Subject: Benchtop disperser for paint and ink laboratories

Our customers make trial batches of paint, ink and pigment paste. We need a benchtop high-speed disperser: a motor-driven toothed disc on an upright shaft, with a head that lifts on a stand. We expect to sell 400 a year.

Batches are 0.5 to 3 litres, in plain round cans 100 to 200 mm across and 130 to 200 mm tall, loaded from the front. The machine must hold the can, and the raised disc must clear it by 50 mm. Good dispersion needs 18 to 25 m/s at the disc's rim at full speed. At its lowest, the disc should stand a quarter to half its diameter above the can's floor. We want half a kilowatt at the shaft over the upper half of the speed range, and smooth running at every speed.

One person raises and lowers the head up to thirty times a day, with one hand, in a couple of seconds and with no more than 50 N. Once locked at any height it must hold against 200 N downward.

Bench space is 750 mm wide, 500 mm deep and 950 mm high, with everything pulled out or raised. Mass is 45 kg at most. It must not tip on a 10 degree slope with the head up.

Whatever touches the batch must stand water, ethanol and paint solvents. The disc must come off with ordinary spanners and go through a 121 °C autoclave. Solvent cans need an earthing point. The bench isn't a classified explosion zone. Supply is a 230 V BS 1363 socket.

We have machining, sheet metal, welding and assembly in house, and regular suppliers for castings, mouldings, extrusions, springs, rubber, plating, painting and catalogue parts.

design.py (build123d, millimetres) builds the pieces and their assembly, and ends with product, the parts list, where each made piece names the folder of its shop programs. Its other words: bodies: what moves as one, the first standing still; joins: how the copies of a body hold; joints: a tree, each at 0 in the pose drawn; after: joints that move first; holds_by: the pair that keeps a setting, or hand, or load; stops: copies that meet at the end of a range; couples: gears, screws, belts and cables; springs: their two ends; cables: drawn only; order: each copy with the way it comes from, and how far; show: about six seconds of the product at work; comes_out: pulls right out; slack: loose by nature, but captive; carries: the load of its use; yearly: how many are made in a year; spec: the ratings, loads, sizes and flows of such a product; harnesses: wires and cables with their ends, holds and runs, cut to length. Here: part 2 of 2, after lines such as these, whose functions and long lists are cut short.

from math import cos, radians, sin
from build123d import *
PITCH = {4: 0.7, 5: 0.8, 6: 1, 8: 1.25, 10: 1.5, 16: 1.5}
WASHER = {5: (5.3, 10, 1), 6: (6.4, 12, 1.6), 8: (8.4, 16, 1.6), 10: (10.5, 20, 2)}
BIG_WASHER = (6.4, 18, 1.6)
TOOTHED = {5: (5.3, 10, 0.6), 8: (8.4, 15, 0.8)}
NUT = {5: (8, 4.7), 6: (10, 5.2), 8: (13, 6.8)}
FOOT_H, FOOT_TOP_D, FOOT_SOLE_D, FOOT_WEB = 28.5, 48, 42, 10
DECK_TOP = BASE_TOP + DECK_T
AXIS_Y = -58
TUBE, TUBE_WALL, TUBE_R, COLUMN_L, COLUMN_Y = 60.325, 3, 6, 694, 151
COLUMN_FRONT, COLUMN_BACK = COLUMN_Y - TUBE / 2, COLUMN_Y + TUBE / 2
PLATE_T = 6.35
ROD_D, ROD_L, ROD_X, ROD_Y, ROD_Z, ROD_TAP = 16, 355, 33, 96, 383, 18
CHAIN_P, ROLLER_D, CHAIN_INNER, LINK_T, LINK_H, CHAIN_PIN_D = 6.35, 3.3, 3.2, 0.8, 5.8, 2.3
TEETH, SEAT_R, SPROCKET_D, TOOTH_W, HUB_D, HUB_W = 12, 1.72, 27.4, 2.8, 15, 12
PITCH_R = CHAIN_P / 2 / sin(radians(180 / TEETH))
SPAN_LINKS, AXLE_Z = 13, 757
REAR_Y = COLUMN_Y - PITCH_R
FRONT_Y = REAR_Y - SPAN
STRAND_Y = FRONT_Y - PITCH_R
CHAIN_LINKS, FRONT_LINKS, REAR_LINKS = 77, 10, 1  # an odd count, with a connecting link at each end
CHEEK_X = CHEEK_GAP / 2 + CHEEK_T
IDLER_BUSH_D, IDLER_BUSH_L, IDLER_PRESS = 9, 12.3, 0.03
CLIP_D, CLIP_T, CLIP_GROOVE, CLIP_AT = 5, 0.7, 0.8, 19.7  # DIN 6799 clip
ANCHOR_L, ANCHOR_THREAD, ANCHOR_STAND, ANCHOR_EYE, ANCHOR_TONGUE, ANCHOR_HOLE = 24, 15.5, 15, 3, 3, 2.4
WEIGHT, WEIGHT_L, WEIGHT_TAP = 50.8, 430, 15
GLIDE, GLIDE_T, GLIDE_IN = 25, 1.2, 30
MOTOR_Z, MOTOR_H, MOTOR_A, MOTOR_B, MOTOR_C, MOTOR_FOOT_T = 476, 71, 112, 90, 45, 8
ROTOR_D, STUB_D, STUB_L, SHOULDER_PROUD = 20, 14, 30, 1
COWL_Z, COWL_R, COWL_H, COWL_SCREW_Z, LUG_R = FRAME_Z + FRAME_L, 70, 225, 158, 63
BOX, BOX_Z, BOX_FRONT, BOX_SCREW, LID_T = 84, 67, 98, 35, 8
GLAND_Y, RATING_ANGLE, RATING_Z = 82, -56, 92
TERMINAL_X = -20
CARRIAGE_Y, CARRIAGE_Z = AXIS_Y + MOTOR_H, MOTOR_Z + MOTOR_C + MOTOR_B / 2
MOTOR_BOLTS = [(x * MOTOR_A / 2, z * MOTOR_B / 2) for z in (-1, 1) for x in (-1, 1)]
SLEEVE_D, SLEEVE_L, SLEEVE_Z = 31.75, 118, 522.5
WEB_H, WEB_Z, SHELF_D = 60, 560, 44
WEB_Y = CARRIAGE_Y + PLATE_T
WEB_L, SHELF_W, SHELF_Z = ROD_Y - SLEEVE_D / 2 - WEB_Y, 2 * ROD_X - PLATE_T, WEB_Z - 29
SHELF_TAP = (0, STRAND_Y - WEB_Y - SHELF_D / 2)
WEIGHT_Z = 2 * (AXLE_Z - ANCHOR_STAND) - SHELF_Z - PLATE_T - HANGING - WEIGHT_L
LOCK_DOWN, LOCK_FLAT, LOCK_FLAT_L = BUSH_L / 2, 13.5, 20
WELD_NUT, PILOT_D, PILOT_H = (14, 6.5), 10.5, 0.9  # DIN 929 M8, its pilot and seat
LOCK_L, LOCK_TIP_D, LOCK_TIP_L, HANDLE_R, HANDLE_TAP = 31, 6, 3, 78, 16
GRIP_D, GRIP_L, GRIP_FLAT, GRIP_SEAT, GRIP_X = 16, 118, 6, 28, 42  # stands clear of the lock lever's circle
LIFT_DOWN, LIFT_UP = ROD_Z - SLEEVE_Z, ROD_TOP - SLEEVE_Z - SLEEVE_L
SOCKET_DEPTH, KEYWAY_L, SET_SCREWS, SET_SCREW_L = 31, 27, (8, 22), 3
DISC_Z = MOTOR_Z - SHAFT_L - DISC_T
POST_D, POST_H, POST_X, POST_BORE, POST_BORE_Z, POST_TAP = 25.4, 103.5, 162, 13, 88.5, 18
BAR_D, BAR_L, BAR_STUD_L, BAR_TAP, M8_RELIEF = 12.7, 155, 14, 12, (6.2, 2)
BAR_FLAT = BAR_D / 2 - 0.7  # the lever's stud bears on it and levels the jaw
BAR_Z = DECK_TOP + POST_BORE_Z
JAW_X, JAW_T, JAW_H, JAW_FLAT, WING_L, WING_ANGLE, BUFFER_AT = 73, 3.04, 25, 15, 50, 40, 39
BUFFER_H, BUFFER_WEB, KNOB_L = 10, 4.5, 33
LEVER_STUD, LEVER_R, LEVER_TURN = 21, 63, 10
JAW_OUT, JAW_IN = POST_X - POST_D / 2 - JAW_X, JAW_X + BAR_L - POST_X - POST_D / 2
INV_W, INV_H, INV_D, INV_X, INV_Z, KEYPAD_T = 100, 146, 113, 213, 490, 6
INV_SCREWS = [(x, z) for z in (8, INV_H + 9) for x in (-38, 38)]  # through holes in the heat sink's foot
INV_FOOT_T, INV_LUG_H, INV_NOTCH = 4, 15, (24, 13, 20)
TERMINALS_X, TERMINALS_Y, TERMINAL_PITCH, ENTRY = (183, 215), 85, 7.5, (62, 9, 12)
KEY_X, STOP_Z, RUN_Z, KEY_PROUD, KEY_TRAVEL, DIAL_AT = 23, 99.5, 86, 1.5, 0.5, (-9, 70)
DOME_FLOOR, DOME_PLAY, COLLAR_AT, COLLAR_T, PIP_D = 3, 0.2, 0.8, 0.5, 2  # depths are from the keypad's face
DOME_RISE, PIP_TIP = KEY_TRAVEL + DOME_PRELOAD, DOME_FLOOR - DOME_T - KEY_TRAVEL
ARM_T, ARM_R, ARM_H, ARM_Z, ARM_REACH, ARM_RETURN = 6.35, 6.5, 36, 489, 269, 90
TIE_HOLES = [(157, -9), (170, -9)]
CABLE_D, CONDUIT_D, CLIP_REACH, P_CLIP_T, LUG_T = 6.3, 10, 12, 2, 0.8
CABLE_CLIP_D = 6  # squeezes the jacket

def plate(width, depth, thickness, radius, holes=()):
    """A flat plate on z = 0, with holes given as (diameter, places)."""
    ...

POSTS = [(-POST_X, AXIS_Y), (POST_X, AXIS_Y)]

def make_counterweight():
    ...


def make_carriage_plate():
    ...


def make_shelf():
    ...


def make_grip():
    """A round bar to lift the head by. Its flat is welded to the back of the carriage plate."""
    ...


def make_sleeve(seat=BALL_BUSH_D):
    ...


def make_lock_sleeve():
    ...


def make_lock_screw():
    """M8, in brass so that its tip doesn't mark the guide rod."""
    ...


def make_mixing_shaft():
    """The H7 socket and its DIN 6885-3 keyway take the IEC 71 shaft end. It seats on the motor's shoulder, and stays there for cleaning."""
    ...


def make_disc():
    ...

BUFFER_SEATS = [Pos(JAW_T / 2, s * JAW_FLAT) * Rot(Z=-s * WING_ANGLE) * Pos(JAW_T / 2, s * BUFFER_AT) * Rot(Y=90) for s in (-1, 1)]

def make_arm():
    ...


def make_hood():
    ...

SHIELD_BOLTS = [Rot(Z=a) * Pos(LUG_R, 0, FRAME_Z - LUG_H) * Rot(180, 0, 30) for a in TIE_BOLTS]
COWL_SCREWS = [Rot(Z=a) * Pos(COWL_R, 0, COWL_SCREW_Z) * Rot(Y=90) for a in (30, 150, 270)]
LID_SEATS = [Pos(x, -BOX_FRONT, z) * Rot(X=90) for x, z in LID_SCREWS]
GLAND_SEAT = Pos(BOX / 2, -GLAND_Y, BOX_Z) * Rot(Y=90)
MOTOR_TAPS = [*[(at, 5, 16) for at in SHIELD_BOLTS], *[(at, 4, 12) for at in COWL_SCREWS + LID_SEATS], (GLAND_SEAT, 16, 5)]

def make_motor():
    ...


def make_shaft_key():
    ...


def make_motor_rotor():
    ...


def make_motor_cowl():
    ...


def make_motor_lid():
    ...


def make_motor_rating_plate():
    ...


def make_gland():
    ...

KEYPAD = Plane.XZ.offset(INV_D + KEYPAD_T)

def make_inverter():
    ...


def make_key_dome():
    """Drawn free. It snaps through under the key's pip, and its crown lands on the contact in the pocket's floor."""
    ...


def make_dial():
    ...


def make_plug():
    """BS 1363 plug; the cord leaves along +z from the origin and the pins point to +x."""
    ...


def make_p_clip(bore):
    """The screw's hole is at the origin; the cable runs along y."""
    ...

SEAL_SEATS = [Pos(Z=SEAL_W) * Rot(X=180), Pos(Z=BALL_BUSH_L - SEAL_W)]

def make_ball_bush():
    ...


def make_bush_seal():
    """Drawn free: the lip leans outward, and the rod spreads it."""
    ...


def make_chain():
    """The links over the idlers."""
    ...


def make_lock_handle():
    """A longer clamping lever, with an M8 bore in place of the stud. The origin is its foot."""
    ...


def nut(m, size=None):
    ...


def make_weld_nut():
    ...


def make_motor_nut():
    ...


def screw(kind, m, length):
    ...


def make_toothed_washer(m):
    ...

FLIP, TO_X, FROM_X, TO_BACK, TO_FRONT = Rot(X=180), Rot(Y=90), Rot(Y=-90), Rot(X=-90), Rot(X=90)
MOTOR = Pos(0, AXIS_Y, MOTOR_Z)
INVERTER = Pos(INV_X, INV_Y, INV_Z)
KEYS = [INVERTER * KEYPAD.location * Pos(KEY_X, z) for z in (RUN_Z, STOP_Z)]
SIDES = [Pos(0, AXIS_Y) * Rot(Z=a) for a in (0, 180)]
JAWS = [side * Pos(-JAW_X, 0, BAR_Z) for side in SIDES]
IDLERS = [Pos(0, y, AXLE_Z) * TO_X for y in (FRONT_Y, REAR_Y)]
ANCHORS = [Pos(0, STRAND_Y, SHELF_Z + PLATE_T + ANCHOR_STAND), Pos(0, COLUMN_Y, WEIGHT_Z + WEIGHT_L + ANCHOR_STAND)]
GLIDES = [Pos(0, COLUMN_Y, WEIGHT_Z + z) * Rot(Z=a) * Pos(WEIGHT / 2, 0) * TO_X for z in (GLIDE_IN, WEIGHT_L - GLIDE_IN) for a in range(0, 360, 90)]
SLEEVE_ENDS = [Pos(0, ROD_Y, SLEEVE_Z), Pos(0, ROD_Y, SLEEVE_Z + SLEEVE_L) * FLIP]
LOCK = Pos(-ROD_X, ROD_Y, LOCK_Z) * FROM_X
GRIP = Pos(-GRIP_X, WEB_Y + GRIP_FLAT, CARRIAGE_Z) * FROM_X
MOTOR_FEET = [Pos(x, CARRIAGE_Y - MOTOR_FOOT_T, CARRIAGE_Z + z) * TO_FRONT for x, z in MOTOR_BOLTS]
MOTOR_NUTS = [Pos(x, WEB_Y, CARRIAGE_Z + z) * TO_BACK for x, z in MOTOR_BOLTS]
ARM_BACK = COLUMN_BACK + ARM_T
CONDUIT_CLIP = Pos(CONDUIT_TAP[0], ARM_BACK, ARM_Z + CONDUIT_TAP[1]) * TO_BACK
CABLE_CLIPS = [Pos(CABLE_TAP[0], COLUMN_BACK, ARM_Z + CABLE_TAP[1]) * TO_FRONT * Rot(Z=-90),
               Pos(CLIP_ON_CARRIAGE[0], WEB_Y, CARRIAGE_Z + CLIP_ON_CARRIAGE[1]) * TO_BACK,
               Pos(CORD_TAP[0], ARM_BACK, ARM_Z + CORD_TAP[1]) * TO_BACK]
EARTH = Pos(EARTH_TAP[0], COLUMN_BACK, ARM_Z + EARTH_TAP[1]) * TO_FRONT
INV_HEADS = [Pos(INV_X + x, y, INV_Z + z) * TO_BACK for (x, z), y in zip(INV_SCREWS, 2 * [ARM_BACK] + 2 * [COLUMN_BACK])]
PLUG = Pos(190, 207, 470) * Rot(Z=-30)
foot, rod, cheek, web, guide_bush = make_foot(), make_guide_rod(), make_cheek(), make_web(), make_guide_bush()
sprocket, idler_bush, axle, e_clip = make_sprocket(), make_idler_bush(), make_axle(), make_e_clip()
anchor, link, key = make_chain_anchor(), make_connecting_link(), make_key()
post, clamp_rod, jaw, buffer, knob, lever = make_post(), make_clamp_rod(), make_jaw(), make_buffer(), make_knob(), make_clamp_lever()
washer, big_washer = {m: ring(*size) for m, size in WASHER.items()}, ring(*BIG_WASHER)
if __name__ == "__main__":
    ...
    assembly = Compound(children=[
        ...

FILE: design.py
        *[at * sprocket for at in IDLERS],  # Sprocket
        *[at * Pos(Z=-IDLER_BUSH_L / 2) * idler_bush for at in IDLERS],  # Idler bush
        *[at * Pos(Z=-CHEEK_X) * axle for at in IDLERS],  # Axle
        *[at * Pos(Z=CLIP_AT - CHEEK_X + 0.05) * e_clip for at in IDLERS],  # E-clip
        Pos(0, FRONT_Y, AXLE_Z) * make_chain(),  # Chain-1
        *[at * anchor for at in ANCHORS],  # Chain anchor
        *[at * Pos(Z=-ANCHOR_STAND) * nut(6) for at in ANCHORS],  # Anchor nut
        *[at * link for at in ANCHORS],  # Connecting link
        Pos(0, COLUMN_Y, WEIGHT_Z) * make_counterweight(),  # Counterweight-1
        *[at * plate(GLIDE, GLIDE, GLIDE_T, 2) for at in GLIDES],  # Glide
        Pos(0, WEB_Y, CARRIAGE_Z) * TO_FRONT * make_carriage_plate(),  # Carriage plate-1
        *[Plane.YZ.location * Pos(WEB_Y + WEB_L / 2, WEB_Z, x - PLATE_T / 2) * web for x in (-ROD_X, ROD_X)],  # Web
        Pos(0, WEB_Y + SHELF_D / 2, SHELF_Z) * make_shelf(),  # Shelf-1
        GRIP * make_grip(),  # Grip-1
        Pos(-ROD_X, ROD_Y, SLEEVE_Z) * make_lock_sleeve(),  # Lock sleeve-1
        Pos(ROD_X, ROD_Y, SLEEVE_Z) * make_sleeve(),  # Sleeve-1
        *[Pos(X=-ROD_X) * end * guide_bush for end in SLEEVE_ENDS],  # Guide bush
        *[Pos(X=ROD_X) * end * make_ball_bush() for end in SLEEVE_ENDS],  # Ball bush
        *[Pos(X=ROD_X) * end * seat * make_bush_seal() for end in SLEEVE_ENDS for seat in SEAL_SEATS],  # Bush seal
        LOCK * Pos(Z=LOCK_FLAT) * make_weld_nut(),  # Weld nut-1
        LOCK * Pos(Z=ROD_D / 2) * make_lock_screw(),  # Lock screw-1
        LOCK * Pos(Z=ROD_D / 2 + LOCK_L - HANDLE_TAP) * make_lock_handle(),  # Lock handle-1
        MOTOR * make_motor(),  # Motor-1
        MOTOR * make_motor_rotor(),  # Motor rotor-1
        MOTOR * make_motor_cowl(),  # Motor cowl-1
        MOTOR * make_motor_lid(),  # Motor lid-1
        MOTOR * Rot(Z=RATING_ANGLE - 109) * make_motor_rating_plate(),  # Motor rating plate-1
        *[MOTOR * seat * screw("ISO7045", 4, 8) for seat in COWL_SCREWS],  # Cowl screw
        *[MOTOR * seat * Pos(Z=LID_T) * screw("ISO7045", 4, 16) for seat in LID_SEATS],  # Lid screw
        *[MOTOR * seat * screw("ISO4017", 5, 12) for seat in SHIELD_BOLTS],  # Shield bolt
        MOTOR * GLAND_SEAT * make_gland(),  # Gland-1
        *[at * big_washer for at in MOTOR_FEET],  # Motor washer
        *[at * Pos(Z=BIG_WASHER[2]) * screw("ISO4017", 6, 30) for at in MOTOR_FEET],  # Motor bolt
        *[at * washer[6] for at in MOTOR_NUTS],  # Nut washer
        *[at * Pos(Z=WASHER[6][2]) * make_motor_nut() for at in MOTOR_NUTS],  # Motor nut
        MOTOR * make_shaft_key(),  # Shaft key-1
        MOTOR * make_mixing_shaft(),  # Mixing shaft-1
        *[MOTOR * Pos(0, STUB_D / 2 + SET_SCREW_L, -z) * TO_BACK * screw("ISO4026", 4, SET_SCREW_L) for z in SET_SCREWS],  # Set screw
        Pos(0, AXIS_Y, DISC_Z) * make_disc(),  # Disc-1
        Pos(0, AXIS_Y, DISC_Z) * FLIP * big_washer,  # Disc washer-1
        Pos(0, AXIS_Y, DISC_Z - BIG_WASHER[2]) * FLIP * screw("ISO4017", 6, 12),  # Disc screw-1
        *[Pos(*p, DECK_TOP) * post for p in POSTS],  # Post
        *[Pos(*p, FOOT_H) * FLIP * washer[10] for p in POSTS],  # Post washer
        *[Pos(*p, FOOT_H - WASHER[10][2]) * FLIP * screw("ISO4762", 10, 25) for p in POSTS],  # Post screw
        *[at * FROM_X * clamp_rod for at in JAWS],  # Clamp rod
        *[at * jaw for at in JAWS],  # Jaw
        *[at * TO_X * Pos(Z=JAW_T) * big_washer for at in JAWS],  # Jaw washer
        *[at * TO_X * Pos(Z=JAW_T + BIG_WASHER[2]) * screw("ISO7380", 6, 12) for at in JAWS],  # Jaw screw
        *[at * seat * buffer for at in JAWS for seat in BUFFER_SEATS],  # Buffer
        *[at * seat * Pos(Z=BUFFER_WEB) * screw("ISO7045", 5, 8) for at in JAWS for seat in BUFFER_SEATS],  # Buffer screw
        *[at * FROM_X * Pos(Z=BAR_L) * knob for at in JAWS],  # Knob
        *[side * Pos(-POST_X, 0, BAR_Z + BAR_FLAT) * Rot(Z=s * LEVER_TURN) * lever for side, s in zip(SIDES, (-1, 1))],  # Clamp lever
        Pos(0, COLUMN_BACK, ARM_Z) * make_arm(),  # Arm-1
        INVERTER * make_hood(),  # Hood-1
        INVERTER * make_inverter(),  # Inverter-1
        KEYS[0] * key,  # Run key-1
        KEYS[1] * key,  # Stop key-1
        *[at * Pos(Z=-DOME_FLOOR) * make_key_dome() for at in KEYS],  # Key dome
        INVERTER * KEYPAD.location * Pos(DIAL_AT) * make_dial(),  # Dial-1
        *[at * Pos(Z=TOOTHED[5][2]) * screw("ISO7045", 5, 20) for at in INV_HEADS[:2]],  # Arm screw
        *[at * Pos(Z=TOOTHED[5][2]) * screw("ISO7045", 5, 16) for at in INV_HEADS[2:]],  # Hood screw
        *[INVERTER * Pos(x, -INV_FOOT_T, z) * TO_FRONT * nut(5) for x, z in INV_SCREWS],  # Inverter nut
        CONDUIT_CLIP * make_p_clip(CONDUIT_D),  # Conduit clip-1
        *[at * make_p_clip(CABLE_CLIP_D) for at in CABLE_CLIPS],  # Cable clip
        *[at * Pos(Z=P_CLIP_T) * screw("ISO7045", 5, 8) for at in (CONDUIT_CLIP, *CABLE_CLIPS)],  # Clip screw
        EARTH * Pos(Z=-ARM_T) * FLIP * screw("ISO4017", 5, 20),  # Earth stud-1
        *[EARTH * Pos(Z=z) * nut(5) for z in (0, NUT[5][1] + LUG_T + TOOTHED[5][2])],  # Earth nut
        *[at * make_toothed_washer(5) for at in (EARTH * Pos(Z=NUT[5][1] + LUG_T), *INV_HEADS)],  # Toothed washer
        PLUG * make_plug(),  # Mains plug-1
    ])

BLUE, STEEL, STAINLESS = "#343d56 paint", "mild steel S235", "stainless steel 304"
MOTOR_UNIT = "induction motor IEC 71 B3, 0.55 kW, 230 V three-phase, 2-pole, inverter duty to 103 Hz, 20 mm rotor shaft in 6204 bearings, with fan and thermal class F"
INVERTER_UNIT = "frequency inverter 230 V 0.75 kW with keypad (snap dome switches 3 N), overcurrent and thermal trip"
BALL_BUSH_UNIT = "linear ball bearing KH1630-PP, 16 x 24 x 30, sealed"
MADE = {
    **{name: (STEEL, BLUE) for name in ("Base plate", "Flange", "Column", "Lower angle", "Upper angle", "Lower bracket", "Top bracket", "Cheek",
                                        "Carriage plate", "Web", "Shelf", "Grip", "Sleeve", "Lock sleeve", "Jaw", "Arm")},
    **{name: (STAINLESS, "polished stainless steel") for name in ("Deck", "Post", "Mixing shaft", "Disc")},
    **{name: ("free-cutting steel 11SMnPb30", "zinc steel") for name in ("Clamp rod", "Axle", "Chain anchor")},
    "Column cap": ("steel DC01", BLUE), "Hood": ("steel DC01", "black paint"), "Counterweight": (STEEL, "black paint"),
    "Sprocket": ("steel C45", "blackened steel"), "Lock screw": ("brass C360", "brass"),
    "Guide bush": ("phosphor bronze", "bronze"), "Idler bush": ("phosphor bronze", "bronze"),
}
STANDARD = {
    "Foot washer": "ISO7089 M8", "Foot screw": "ISO4762 M8x20", "Post washer": "ISO7089 M10", "Flange bolt": "ISO4017 M8x20",
    "Bonding stud": "ISO4017 M5x30", "Bonding nut": "ISO4032 M5", "Bonding washer": "ISO7089 M5", "Cap screw": "ISO7045 M4x5",
    "Bracket screw": "ISO4762 M5x12", "Rod washer": "ISO7089 M8", "Rod bolt": "ISO4017 M8x20", "E-clip": "DIN6799 5", "Anchor nut": "ISO4032 M6",
    "Cowl screw": "ISO7045 M4x8", "Lid screw": "ISO7045 M4x16", "Shield bolt": "ISO4017 M5x12",
    "Motor bolt": "ISO4017 M6x30", "Nut washer": "ISO7089 M6", "Motor nut": "ISO7040 M6",
    "Jaw screw": "ISO7380 M6x12", "Buffer screw": "ISO7045 M5x8", "Arm screw": "ISO7045 M5x20", "Hood screw": "ISO7045 M5x16",
    "Clip screw": "ISO7045 M5x8", "Earth stud": "ISO4017 M5x20", "Earth nut": "ISO4032 M5", "Inverter nut": "ISO4032 M5",
}
RUSTLESS = {"Deck screw": "ISO4762 M6x10", "Set screw": "ISO4026 M4x3"}


def bought(name, finish, material, **more):
    return {"bought": name, "finish": finish, "material": material, **more}


def thread(seat, m, depth, male=False):
    """A thread that runs down from a seat."""
    return {"male": male, "d": m, "pitch": PITCH[m], "from": seat.position, "to": (seat * Pos(Z=-depth)).position}


def copies(name, count):
    return [f"{name}-{k + 1}" for k in range(count)]


def put(names, way=None, travel=30, **more):
    return {"put": [names] if isinstance(names, str) else names, **({"from": way, "travel": travel} if way else {}), **more}


def each(places, name, travel):
    """One step a copy, each brought down from above and then put in along its own z."""
    return [put(f"{name}-{k + 1}", path=[at.z_axis.direction * travel, [0, 0, 60]]) for k, at in enumerate(places)]


THREADED = {
    "Chain anchor": {"threads": [thread(Pos(Z=-ANCHOR_L) * FLIP, 6, ANCHOR_THREAD, male=True)]},
    "Counterweight": {"threads": [thread(Pos(Z=WEIGHT_L), 6, WEIGHT_TAP)]},
    "Shelf": {"threads": [thread(Pos(SHELF_TAP) * FLIP, 6, PLATE_T)]},
}
ABOVE, BELOW, LEFT, RIGHT, FRONT, BEHIND = [0, 0, 1], [0, 0, -1], [-1, 0, 0], [1, 0, 0], [0, -1, 0], [0, 1, 0]
SEATS = [at * seat for at in JAWS for seat in BUFFER_SEATS]
CARRIAGE = ["Carriage plate-1", *copies("Web", 2), "Shelf-1", "Grip-1", "Lock sleeve-1", "Sleeve-1", "Weld nut-1", *copies("Guide bush", 2), *copies("Ball bush", 2)]
MOTOR_PARTS = ["Motor-1", "Motor cowl-1", "Motor rating plate-1", *copies("Cowl screw", 3), *copies("Shield bolt", 3)]
GLAND_Z = MOTOR_Z + BOX_Z


def held(copy, at, bore, way):
    return {"by": copy, "at": (at * Pos(CLIP_REACH, 0, bore / 2 + 1)).position, "along": way}


def terminals(x, y=TERMINALS_Y, z=INV_Z + ENTRY[2]):
    return {"on": "Inverter-1", "by": "ferrule", "at": [x, y, z], "out": BELOW, "row": RIGHT, "pitch": TERMINAL_PITCH}


MOTOR_CORES = [("U", "1", "brown", 2.5), ("V", "2", "black", 2.5), ("W", "3", "grey", 2.5), ("PE", "4", "green-yellow", 0)]
MAINS_CORES = [("PE", "1", "green-yellow", 0), ("L", "2", "brown", 6), ("N", "3", "blue", 6)]
HARNESSES = [
    {"name": "Motor cable", "after": "Mains plug-1",
     "ends": {"out": terminals(TERMINALS_X[0]), "s1": {"by": "strip", "at": [180, 92, 462], "along": [0, 0.5, -0.87]},
              "s2": {"by": "strip", "at": [26, AXIS_Y - GLAND_Y, GLAND_Z], "along": LEFT, "body": "head"},
              "motor": {"on": "Motor-1", "by": "ferrule", "at": [TERMINAL_X, AXIS_Y - GLAND_Y, GLAND_Z], "out": RIGHT, "row": ABOVE, "pitch": 10}},
     "holds": {"arm": held("Cable clip-1", CABLE_CLIPS[0], CABLE_CLIP_D, LEFT), "carriage": held("Cable clip-2", CABLE_CLIPS[1], CABLE_CLIP_D, ABOVE),
               "gland": {"by": "Gland-1", "at": [BOX / 2 + 15, AXIS_Y - GLAND_Y, GLAND_Z], "along": LEFT}},
     "runs": [{"via": ["out", 39, "s1"], "cover": "grey sleeve"},
              ["s1", 145, [172, 130, 450], [150, 170, 474], "arm", 330, [82, 155, 445], [88, 95, 412], [72, 35, 465], "carriage",
               222, [76, 5, 574], [84, -50, 556], [92, -115, 543], "gland", 31, "s2"], ["s2", 45, "motor"]],
     "wires": [[net, f"{end}.{pin}", f"{strip}.{pin}", f"0.75 mm2 {colour}", amps] for end, strip in (("out", "s1"), ("motor", "s2")) for net, pin, colour, amps in MOTOR_CORES],
     "cables": [{"kind": "4x0.75 flex cable", "d": CABLE_D, "from": "s1", "to": "s2", "cores": [[net, pin, pin, colour, amps] for net, pin, colour, amps in MOTOR_CORES]}]},
    # The earth core is the longest, and shares a twin ferrule with the lead to the stand's stud
    {"name": "Mains cord", "after": "Mains plug-1",
     "ends": {"in": terminals(TERMINALS_X[1] + TERMINAL_PITCH / 2), "pe": terminals(TERMINALS_X[1] - TERMINAL_PITCH),
              "stud": {"on": "Earth stud-1", "by": "ring M5", "at": (EARTH * Pos(Z=NUT[5][1])).position, "out": [0.71, 0, -0.71], "row": FRONT},
              "s": {"by": "strip", "at": [TERMINALS_X[1], TERMINALS_Y, 465], "along": BELOW},
              "plug": {"on": "Mains plug-1", "drawn": "Mains plug-1", "by": "mould", "at": PLUG.position, "out": ABOVE}},
     "holds": {"clip": held("Conduit clip-1", CONDUIT_CLIP, CONDUIT_D, ABOVE),
               "clamp": held("Cable clip-3", CABLE_CLIPS[2], CABLE_CLIP_D, BELOW),
               **{name: {"tie": "Arm-1", "at": [x, ARM_BACK + 3.4, ARM_Z + TIE_HOLES[0][1]], "along": BELOW} for name, x in (("hank", 159), ("hank 2", 166))}},
     "runs": [{"via": ["in", 34, "s"], "cover": "sleeve"}, ["pe", 43, [202, 82, 478], "s"], ["pe", 135, [206, 97, 485], [185, 140, 486], [160, 170, 481], "stud"],
              {"via": ["s", 285, [203, 100, 424], [178, 122, 391], [136, 152, 379], [97, 178, 398], [80, 190, 445], "clip"], "cover": "conduit 7"},
              ["clip", 195, [88, 196, 545], [114, 196, 565], [140, 196, 545], "clamp",
               425, [150, 194, 430], [151, 217, 405], [153, 242, 430], [155, 242, 560], [157, 217, 585], [159, 194, 560], "hank",
               425, [159, 194, 430], [160, 217, 405], [162, 242, 430], [164, 242, 560], [165, 217, 585], [166, 194, 560], "hank 2",
               465, [167, 194, 430], [170, 222, 405], [173, 252, 430], [177, 254, 560], [180, 230, 585], [182, 208, 560], "plug"]],
     "wires": [*[[net, end, f"s.{pin}", f"1 mm2 {colour}", amps] for end, (net, pin, colour, amps) in zip(("pe.1", "in.1", "in.2"), MAINS_CORES)],
               ["PE", "pe.1", "stud.1", "1.5 mm2 green-yellow", 0]],
     "cables": [{"kind": "3x1 cable", "d": CABLE_D, "from": "s", "to": "plug", "cores": [[net, pin, pin, colour, amps] for net, pin, colour, amps in MAINS_CORES]}]},
]
FEED = TEETH * CHAIN_P / 360
HANDLE_AT = (LOCK * Pos(HANDLE_R - 15, 0, ROD_D / 2 + LOCK_L - HANDLE_TAP + 38)).position
GRIP_AT = (GRIP * Pos(Z=GRIP_L - 45)).position
LEVER_AT = (Pos(*POSTS[0], BAR_Z + BAR_FLAT + LEVER_STUD + 37) * Rot(Z=-LEVER_TURN) * Pos(LEVER_R - 15, 0)).position
KNOB_AT = [-JAW_X - BAR_L - 20, AXIS_Y, BAR_Z]
KEY_AT = {name: (at * Pos(Z=KEY_PROUD)).position for name, at in zip(("run key", "stop key"), KEYS)}
CLICK = [[0, 0.5], [0.15, 2], [0.32, 2.9], [0.4, 2.3], [0.48, 1.4], [KEY_TRAVEL, 3]]
DIAL_TOP = (INVERTER * KEYPAD.location * Pos(*DIAL_AT, 9)).position
LIPS = [[seal, "Guide rod-2"] for seal in copies("Bush seal", 4)]
LIFT_DRAG = [*LIPS, *[pair for k in (1, 2) for pair in ([f"Ball bush-{k}", "Guide rod-2"], [f"Guide bush-{k}", "Guide rod-1"], [f"Idler bush-{k}", f"Axle-{k}"])]]
COWL_TOP = [-48, AXIS_Y, MOTOR_Z + COWL_H]


def act(name, joint, grip, at, by, curve):
    return {"act": name, "joint": joint, "from": curve[0][0], "to": curve[-1][0], "grip": grip, "at": at, "hold": "Base plate-1",
            "by": by, "curve": curve, "source": "worked"}


ACTS = [
    act("unlock head", "lock", "Lock handle-1", HANDLE_AT, [["Lock screw-1", "Guide rod-1"]], [[0, 2400], [15, 600], [30, 20], [180, 20]]),
    act("raise head", "lift", "Grip-1", GRIP_AT, LIFT_DRAG, [[0, 25], [3, 20], [LIFT_UP, 20]]),
    act("loosen clamp lever", "left lever", "Clamp lever-1", LEVER_AT, [["Clamp lever-1", "Clamp rod-1"]], [[0, 2400], [20, 400], [35, 20], [180, 20]]),
    act("pull jaw back", "left jaw", "Knob-1", KNOB_AT, [["Clamp rod-1", "Post-1"], "friction of the rod, canted in its bore by its overhanging weight"], [[0, 1.5], [2, 1], [60, 1]]),
    {"act": "lift", "mate": "1 litre can, half full", "from": 150, "to": 0, "hold": "Deck-1", "by": ["its weight"], "curve": [[150, 9], [0, 9]], "source": "worked"},
    act("push jaw home", "left jaw", "Knob-1", KNOB_AT, [["Clamp rod-1", "Post-1"], "back pressure of the can on the buffers"], [[60, 1], [1, 1], [0, 60]]),
    act("tighten clamp lever", "left lever", "Clamp lever-1", LEVER_AT, [["Clamp lever-1", "Clamp rod-1"]], [[180, 20], [35, 20], [20, 500], [0, 3000]]),
    act("lower head", "lift", "Motor cowl-1", COWL_TOP, LIFT_DRAG, [[LIFT_UP, 15], [LIFT_UP - 3, 10], [LIFT_DOWN, 10]]),
    act("lock head", "lock", "Lock handle-1", HANDLE_AT, [["Lock screw-1", "Guide rod-1"]], [[180, 20], [30, 20], [15, 800], [0, 3000]]),
    act("key press run", "run key", "Run key-1", KEY_AT["run key"], ["Key dome-1"], CLICK),
    act("set speed", "dial", "Dial-1", DIAL_TOP, ["grease of the bought potentiometer"], [[0, 18], [5, 15], [270, 15]]),
    act("key press stop", "stop key", "Stop key-1", KEY_AT["stop key"], ["Key dome-2"], CLICK),
]
LINK_TOP = [at.position + Vector(0, 0, CHAIN_P) for at in ANCHORS]


product = {
    "name": "Benchtop high-speed disperser",
    "yearly": 400,
    "pieces": {
        **{name: {"folder": name.lower().replace(" ", "_"), "material": material, "finish": finish, **THREADED.get(name, {})} for name, (material, finish) in MADE.items()},
        **{name: {"bought": size, "finish": "zinc steel"} for name, size in STANDARD.items()},
        "Post screw": {"bought": "ISO4762 M10x25"},
        **{name: bought(size, "stainless steel", STAINLESS) for name, size in RUSTLESS.items()},
        "Motor": bought(MOTOR_UNIT, "#45484c paint", "aluminium", grams=5200, threads=[thread(*tap) for tap in MOTOR_TAPS]),
        "Motor rotor": bought(MOTOR_UNIT, "steel", "steel", grams=700),
        "Motor cowl": bought(MOTOR_UNIT, "#5c6064 paint", "steel", grams=300),
        "Motor lid": bought(MOTOR_UNIT, "#5c6064 paint", "aluminium", grams=80),
        "Motor rating plate": bought(MOTOR_UNIT, "aluminium", "aluminium", grams=6),
        "Gland": {"bought": "GLAND M16", "finish": "white plastic"},
        "Inverter": bought(INVERTER_UNIT, "#55575b plastic", "ABS V0", grams=1100),
        "Run key": bought(INVERTER_UNIT, "#5fc4a8 plastic", "ABS", grams=1),
        "Stop key": bought(INVERTER_UNIT, "#ee6a4c plastic", "ABS", grams=1),
        "Key dome": bought(INVERTER_UNIT, "stainless steel", "stainless spring steel 301", grams=0.05, flexible=True),
        "Dial": bought(INVERTER_UNIT, "#dcdee0 plastic", "ABS", grams=4),
        "Mains plug": bought("mains plug BS 1363, 10 A, fused", "black plastic", "PVC"),
        "Conduit clip": bought("P-clip 10", "black plastic", "PA6"),
        "Cable clip": bought("P-clip 6", "black plastic", "PA6"),
        "Guide rod": bought("linear shaft 16 h6 x 355, hardened, hard chromed and ground, both ends tapped M8", "chrome", "hardened shaft steel",
                            threads=[thread(seat, 8, ROD_TAP) for seat in (FLIP, Pos(Z=ROD_L))]),
        "Ball bush": bought(BALL_BUSH_UNIT, "steel", "bearing steel 100Cr6", grams=28),
        "Bush seal": bought(BALL_BUSH_UNIT, "black rubber", "rubber NBR", grams=0.3),
        "Glide": bought("self-adhesive nylon glide 25 x 25 x 1.2", "white plastic", "PA6"),
        "Shaft key": bought("lowered parallel key 5 x 4 x 22, round ends", "steel", "steel C45"),
        "Chain": bought(f"roller chain 04C, 6.35 pitch, {CHAIN_LINKS - 2} links", "steel", "steel"),
        "Connecting link": bought("connecting link for roller chain 04C", "steel", "steel"),
        "Foot": bought("rubber machine foot 48 x 28", "black rubber", "rubber"),
        "Buffer": bought("rubber buffer 21 x 10", "black rubber", "rubber NBR"),
        "Knob": bought("fluted taper knob M8 x 33", "#c8282c plastic", "bakelite", threads=[thread(FLIP, 8, BAR_STUD_L + 3)]),
        "Lock handle": bought("adjustable clamping lever 78, bore M8", "#b8241e paint", "zinc", threads=[thread(FLIP, 8, HANDLE_TAP)]),
        "Clamp lever": bought("adjustable clamping lever 63, stud M6", "black paint", "zinc", threads=[thread(FLIP, 6, LEVER_STUD, male=True)]),
        "Disc screw": bought("ISO4017 M6x12", "stainless steel", "stainless steel 316"),
        "Disc washer": bought("large washer ISO 7093 M6", "stainless steel", "stainless steel 316"),
        "Weld nut": bought("hexagon weld nut DIN 929 M8", "steel", "steel", threads=[thread(FLIP, 8, WELD_NUT[1])]),
        "Toothed washer": bought("toothed lock washer DIN 6798 M5", "zinc steel", "spring steel"),
        # Their teeth cut the flange's powder and the base's threads are masked: so the base, the deck and the can's stud are earthed through the column
        "Flange washer": bought("toothed lock washer DIN 6798 M8", "zinc steel", "spring steel"),
        "Motor washer": bought("large washer ISO 7093 M6", "zinc steel", "steel"),
        "Jaw washer": bought("large washer ISO 7093 M6", "zinc steel", "steel"),
    },
    "bodies": {
        "stand": ["Base plate-1"],
        "head": [*CARRIAGE, *copies("Bush seal", 4), *MOTOR_PARTS, "Motor lid-1", *copies("Lid screw", 4), "Gland-1", "Cable clip-2", "Clip screw-3", "Chain anchor-1", "Anchor nut-1", "Connecting link-1",
                 *[c for name in ("Motor washer", "Motor bolt", "Nut washer", "Motor nut") for c in copies(name, 4)]],
        "lock": ["Lock screw-1", "Lock handle-1"],
        "spindle": ["Motor rotor-1", "Shaft key-1", "Mixing shaft-1", *copies("Set screw", 2), "Disc-1", "Disc washer-1", "Disc screw-1"],
        "weight": ["Counterweight-1", *copies("Glide", 8), "Chain anchor-2", "Anchor nut-2", "Connecting link-2"],
        "front idler": ["Sprocket-1", "Idler bush-1"], "rear idler": ["Sprocket-2", "Idler bush-2"],
        **{f"{side} jaw": [*[f"{name}-{k}" for name in ("Clamp rod", "Jaw", "Jaw washer", "Jaw screw", "Knob")],
                           *[f"{name}-{j}" for name in ("Buffer", "Buffer screw") for j in (2 * k - 1, 2 * k)]] for k, side in ((1, "left"), (2, "right"))},
        "left lever": ["Clamp lever-1"], "right lever": ["Clamp lever-2"],
        "plug": ["Mains plug-1"], "run key": ["Run key-1"], "stop key": ["Stop key-1"], "dial": ["Dial-1"],
    },
    "joins": [  # but for the disc's, screws with no lock nut or toothed washer go in with medium threadlocker, which isn't listed
        *[["Column-1", c, "weld"] for c in ("Flange-1", "Lower angle-1", "Upper angle-1", "Arm-1")],  # MIG fillets
        ["Lower bracket-1", "Lower angle-1", "weld"], *[[c, "Top bracket-1", "weld"] for c in copies("Cheek", 2)],
        *[[w, c, "weld"] for w in copies("Web", 2) for c in ("Carriage plate-1", "Shelf-1")], ["Grip-1", "Carriage plate-1", "weld"],
        ["Web-1", "Lock sleeve-1", "weld"], ["Web-2", "Sleeve-1", "weld"], ["Weld nut-1", "Lock sleeve-1", "weld"],
        *[[b, "Lock sleeve-1", "press"] for b in copies("Guide bush", 2)], *[[b, "Sleeve-1", "press"] for b in copies("Ball bush", 2)],
        *[[g, "Counterweight-1", "glue"] for g in copies("Glide", 8)],
        *[[f"Idler bush-{k}", f"Sprocket-{k}", "press"] for k in (1, 2)],
        ["Lock handle-1", "Lock screw-1", "glue"],  # high-strength threadlocker, so that unlocking doesn't unscrew the handle
        *[[f"Connecting link-{k}", f"Chain anchor-{k}", "linked"] for k in (1, 2)],
    ],
    "joints": [
        {"name": "lift", "type": "slide", "on": "stand", "moves": "head", "at": [-ROD_X, ROD_Y, CARRIAGE_Z], "axis": ABOVE,
         "range": [LIFT_DOWN, LIFT_UP], "after": {"lock": 180}, "holds_by": ["Lock screw-1", "Guide rod-1"]},
        {"name": "lock", "type": "screw", "on": "head", "moves": "lock", "at": LOCK.position, "axis": LEFT, "pitch": PITCH[8], "range": [0, 2700], "comes_out": True},
        {"name": "spindle", "type": "hinge", "on": "head", "moves": "spindle", "at": MOTOR.position, "axis": BELOW},
        # The weight hangs plumb under the rear idler, on the chain
        {"name": "weight", "type": "cord", "on": "stand", "moves": "weight", "at": [0, COLUMN_Y, AXLE_Z], "axis": BELOW, "range": [LIFT_DOWN, LIFT_UP]},
        *[{"name": name, "type": "hinge", "on": "stand", "moves": name, "at": at.position, "axis": LEFT} for name, at in zip(("front idler", "rear idler"), IDLERS)],
        *[joint for k, side, out in ((1, "left", LEFT), (2, "right", RIGHT)) for joint in (
            {"name": f"{side} lever", "type": "screw", "on": "stand", "moves": f"{side} lever", "at": [*POSTS[k - 1], BAR_Z], "axis": ABOVE,
             "pitch": PITCH[6], "range": [0, 3240], "comes_out": True},
            # A loosened rod rocks a little, until its flat meets the lever's stud
            {"name": f"{side} jaw", "type": "slide", "on": "stand", "moves": f"{side} jaw", "at": [*POSTS[k - 1], BAR_Z], "axis": out,
             "range": [-JAW_IN, JAW_OUT], "after": {f"{side} lever": 180}, "holds_by": [f"Clamp lever-{k}", f"Clamp rod-{k}"]})],
        *[{"name": name, "type": "slide", "on": "stand", "moves": name, "at": at, "axis": BEHIND, "range": [0, KEY_TRAVEL]} for name, at in KEY_AT.items()],
        {"name": "dial", "type": "hinge", "on": "stand", "moves": "dial", "at": DIAL_TOP, "axis": BEHIND, "range": [0, 270]},
        # The plug hangs loose on its cord
        {"name": "plug", "type": "ball", "on": "stand", "moves": "plug", "at": PLUG.position, "axis": ABOVE, "slack": True},
    ],
    "stops": [
        {"joint": "lift", "at": LIFT_DOWN, "between": ["Sleeve-1", "Lower bracket-1"]},
        {"joint": "lift", "at": LIFT_UP, "between": ["Sleeve-1", "Top bracket-1"]},
        {"joint": "lock", "at": 0, "between": ["Lock screw-1", "Guide rod-1"]},
        *[stop for k, side in ((1, "left"), (2, "right")) for stop in (
            {"joint": f"{side} lever", "at": 0, "between": [f"Clamp lever-{k}", f"Clamp rod-{k}"]},
            {"joint": f"{side} jaw", "at": -JAW_IN, "between": [f"Knob-{k}", f"Post-{k}"]},
            {"joint": f"{side} jaw", "at": JAW_OUT, "between": [f"Jaw-{k}", f"Post-{k}"]})],
    ],
    "springs": [{"copy": dome, "from": ["stand", (at * Pos(Z=-DOME_FLOOR)).position], "to": [body, (at * Pos(Z=-PIP_TIP)).position]}
                for dome, body, at in zip(copies("Key dome", 2), KEY_AT, KEYS)],
    "couples": [  # one open chain runs from the carriage over both idlers to the weight
        {"follows": "weight", "drive": "lift", "ratio": 1, "cable": True},
        {"follows": "front idler", "drive": "lift", "ratio": 1 / FEED, "cable": True},
        {"follows": "rear idler", "drive": "front idler", "between": ["Sprocket-2", "Sprocket-1"], "belt": "Chain-1"},
    ],
    "cables": [
        {"d": 4, "finish": "steel", "through": [
            ["head", LINK_TOP[0], ABOVE], ["stand", [0, STRAND_Y, AXLE_Z], ABOVE], ["stand", [0, FRONT_Y, AXLE_Z + PITCH_R], BEHIND],
            ["stand", [0, REAR_Y, AXLE_Z + PITCH_R], BEHIND], ["stand", [0, COLUMN_Y, AXLE_Z], BELOW], ["weight", LINK_TOP[1], BELOW]]},
    ],
    "harnesses": HARNESSES,
    "order": [
        {"group": "column", "steps": [put("Flange-1"), put("Column-1", ABOVE), put(["Lower angle-1", "Upper angle-1"], FRONT), put("Lower bracket-1", FRONT), put("Arm-1", BEHIND, 120)]},
        {"group": "bridge", "steps": [put("Top bracket-1"), put(copies("Cheek", 2), ABOVE)]},
        {"group": "carriage", "steps": [
            put("Carriage plate-1"), put(copies("Web", 2), BEHIND), put("Shelf-1", BELOW), put("Grip-1", BEHIND), put(["Lock sleeve-1", "Sleeve-1"], BEHIND), put("Weld nut-1", LEFT),
            put(["Guide bush-1", "Ball bush-1", "Bush seal-1", "Bush seal-2"], BELOW, 40), put(["Guide bush-2", "Ball bush-2", "Bush seal-3", "Bush seal-4"], ABOVE, 40),
            put("Anchor nut-1", ABOVE), put("Chain anchor-1", ABOVE), put(copies("Guide rod", 2), ABOVE, 250), put("Lock screw-1", LEFT), put("Lock handle-1", LEFT)]},
        {"group": "weight", "steps": [put("Counterweight-1"), *[put(f"Glide-{k + 1}", at.z_axis.direction, 10) for k, at in enumerate(GLIDES)],
                                      put("Anchor nut-2", ABOVE), put("Chain anchor-2", ABOVE)]},
        {"group": "front idler", "steps": [put("Sprocket-1"), put("Idler bush-1", LEFT)]},
        {"group": "rear idler", "steps": [put("Sprocket-2"), put("Idler bush-2", LEFT)]},
        # Built lying on the bench. Each pair of rod bolts is tightened with the carriage locked at that end: so the rods take their spacing from it,
        # and the left one lies against the far side of its bushes, where the lock's force doesn't reach the ball bushes
        {"group": "lift", "steps": [
            put("@column"), put("@carriage", FRONT, 60), put(["Rod washer-1", "Rod washer-2"], BELOW), put(["Rod bolt-1", "Rod bolt-2"], BELOW),
            put("@bridge", ABOVE), put(copies("Bracket screw", 2), ABOVE, 40), put(["Rod washer-3", "Rod washer-4"], ABOVE), put(["Rod bolt-3", "Rod bolt-4"], ABOVE),
            put("@front idler", ABOVE), put("@rear idler", ABOVE), put(copies("Axle", 2), LEFT), put(copies("E-clip", 2), ABOVE),
            # The weight is pushed through from the open foot until its eye stands out of the column's mouth, is linked there, and is drawn back
            put("@weight", BELOW, 600), put("Chain-1", in_place="threaded"), put("Connecting link-2", in_place="opened"), put("Connecting link-1", in_place="opened"),
            put("Column cap-1", BEHIND, 70), put(copies("Cap screw", 2), BEHIND)]},
        put("Base plate-1"),
        *[put(copies(name, 4), BELOW, 40) for name in ("Foot", "Foot washer", "Foot screw")],
        put("Deck-1", ABOVE), put(copies("Deck screw", 4), ABOVE),
        put(copies("Post", 2), ABOVE), put(copies("Post washer", 2), BELOW), put(copies("Post screw", 2), BELOW),
        put("@lift", ABOVE), put(copies("Flange washer", 4), ABOVE), put(copies("Flange bolt", 4), ABOVE),
        put("Bonding stud-1", BELOW, 40), *[put(c, ABOVE) for c in ("Bonding nut-1", "Bonding washer-1", "Bonding nut-2")],

        {"group": "motor", "steps": [put(["Motor-1", "Motor rotor-1", "Motor cowl-1", "Motor rating plate-1"]), put(copies("Shield bolt", 3), BELOW),
                                     *each(COWL_SCREWS, "Cowl screw", 12)]},
        put("@motor", FRONT, 60),
        put(copies("Motor washer", 4), FRONT, 3), *[put(f"Motor bolt-{k + 1}", path=[[0, -31, 0], [x / 2, 0, 0]]) for k, (x, _) in enumerate(MOTOR_BOLTS)],
        put(copies("Nut washer", 4), BEHIND, 16), put(copies("Motor nut", 4), BEHIND, 16),
        put("Shaft key-1", RIGHT, 10), put("Mixing shaft-1", BELOW, 40), put(copies("Set screw", 2), BEHIND, 12), *[put(c, BELOW, 20) for c in ("Disc-1", "Disc washer-1", "Disc screw-1")],
        put("Clamp rod-1", LEFT, 120), put("Clamp rod-2", RIGHT, 120), put(copies("Jaw", 2), ABOVE),
        *each([at * TO_X for at in JAWS], "Jaw washer", 5), *each([at * TO_X for at in JAWS], "Jaw screw", 15),
        *each(SEATS, "Buffer", 5), *each(SEATS, "Buffer screw", 16), put("Knob-1", LEFT), put("Knob-2", RIGHT), put(copies("Clamp lever", 2), ABOVE),
        {"group": "drive", "steps": [put("Hood-1"), put(["Inverter-1", "Run key-1", "Stop key-1", *copies("Key dome", 2), "Dial-1"], BELOW),
                                     put(["Toothed washer-4", "Toothed washer-5"], BEHIND), put(copies("Hood screw", 2), BEHIND),
                                     put(["Inverter nut-3", "Inverter nut-4"], FRONT, 130)]},
        put("@drive", ABOVE), put(["Toothed washer-2", "Toothed washer-3"], BEHIND), put(copies("Arm screw", 2), BEHIND),
        put(["Inverter nut-1", "Inverter nut-2"], path=[[0, -7.6, 0], [0, 0, -40]]),
        put("Earth stud-1", BEHIND), *[put(c, FRONT, 20) for c in ("Earth nut-1", "Toothed washer-1", "Earth nut-2")], put("Gland-1", RIGHT, 15),
        # Each clip is closed round its cable before it is screwed down
        put(["Conduit clip-1", "Cable clip-2", "Cable clip-3"], BEHIND, 15), put(["Clip screw-1", "Clip screw-3", "Clip screw-4"], BEHIND, 15),
        put("Cable clip-1", FRONT), put("Clip screw-2", FRONT),
        put("Mains plug-1", BEHIND), put("Motor lid-1", FRONT), put(copies("Lid screw", 4), FRONT),
    ],
    "carries": [{"on": ["Deck-1"], "newtons": 80}],
    "spec": {
        "grams": 39000, "volts": 230, "watts": 800, "rpm": 6000, "range_c": [5, 80],
        "mates": [],  # cans and discs follow no laboratory standard
        "wetted": ["Mixing shaft-1", "Disc-1", "Disc washer-1", "Disc screw-1"], "meets": ["water", "ethanol", "solvents", "autoclave"],
        "work": [{"drive": "lift", "by": "hand", "out": "weight", "travel": LIFT_UP - LIFT_DOWN}],
        "loads": [{"joint": "spindle", "newton_metres": 1.9}, {"on": "Carriage plate-1", "newtons": 200, "way": BELOW}],
        "acts": ACTS,
    },
    "show": [
        {"move": {"left lever": 180, "lock": 180}, "seconds": 0.6}, {"move": {"left jaw": 40, "lift": 95}, "seconds": 0.9},
        {"move": {"left jaw": 0}, "seconds": 0.5}, {"move": {"left lever": 0, "lift": -130}, "seconds": 1.3}, {"move": {"lock": 0}, "seconds": 0.4},
        {"move": {"run key": KEY_TRAVEL}, "seconds": 0.2}, {"move": {"run key": 0, "dial": 200, "spindle": 2880}, "seconds": 2.4, "steady": True},
    ],
}
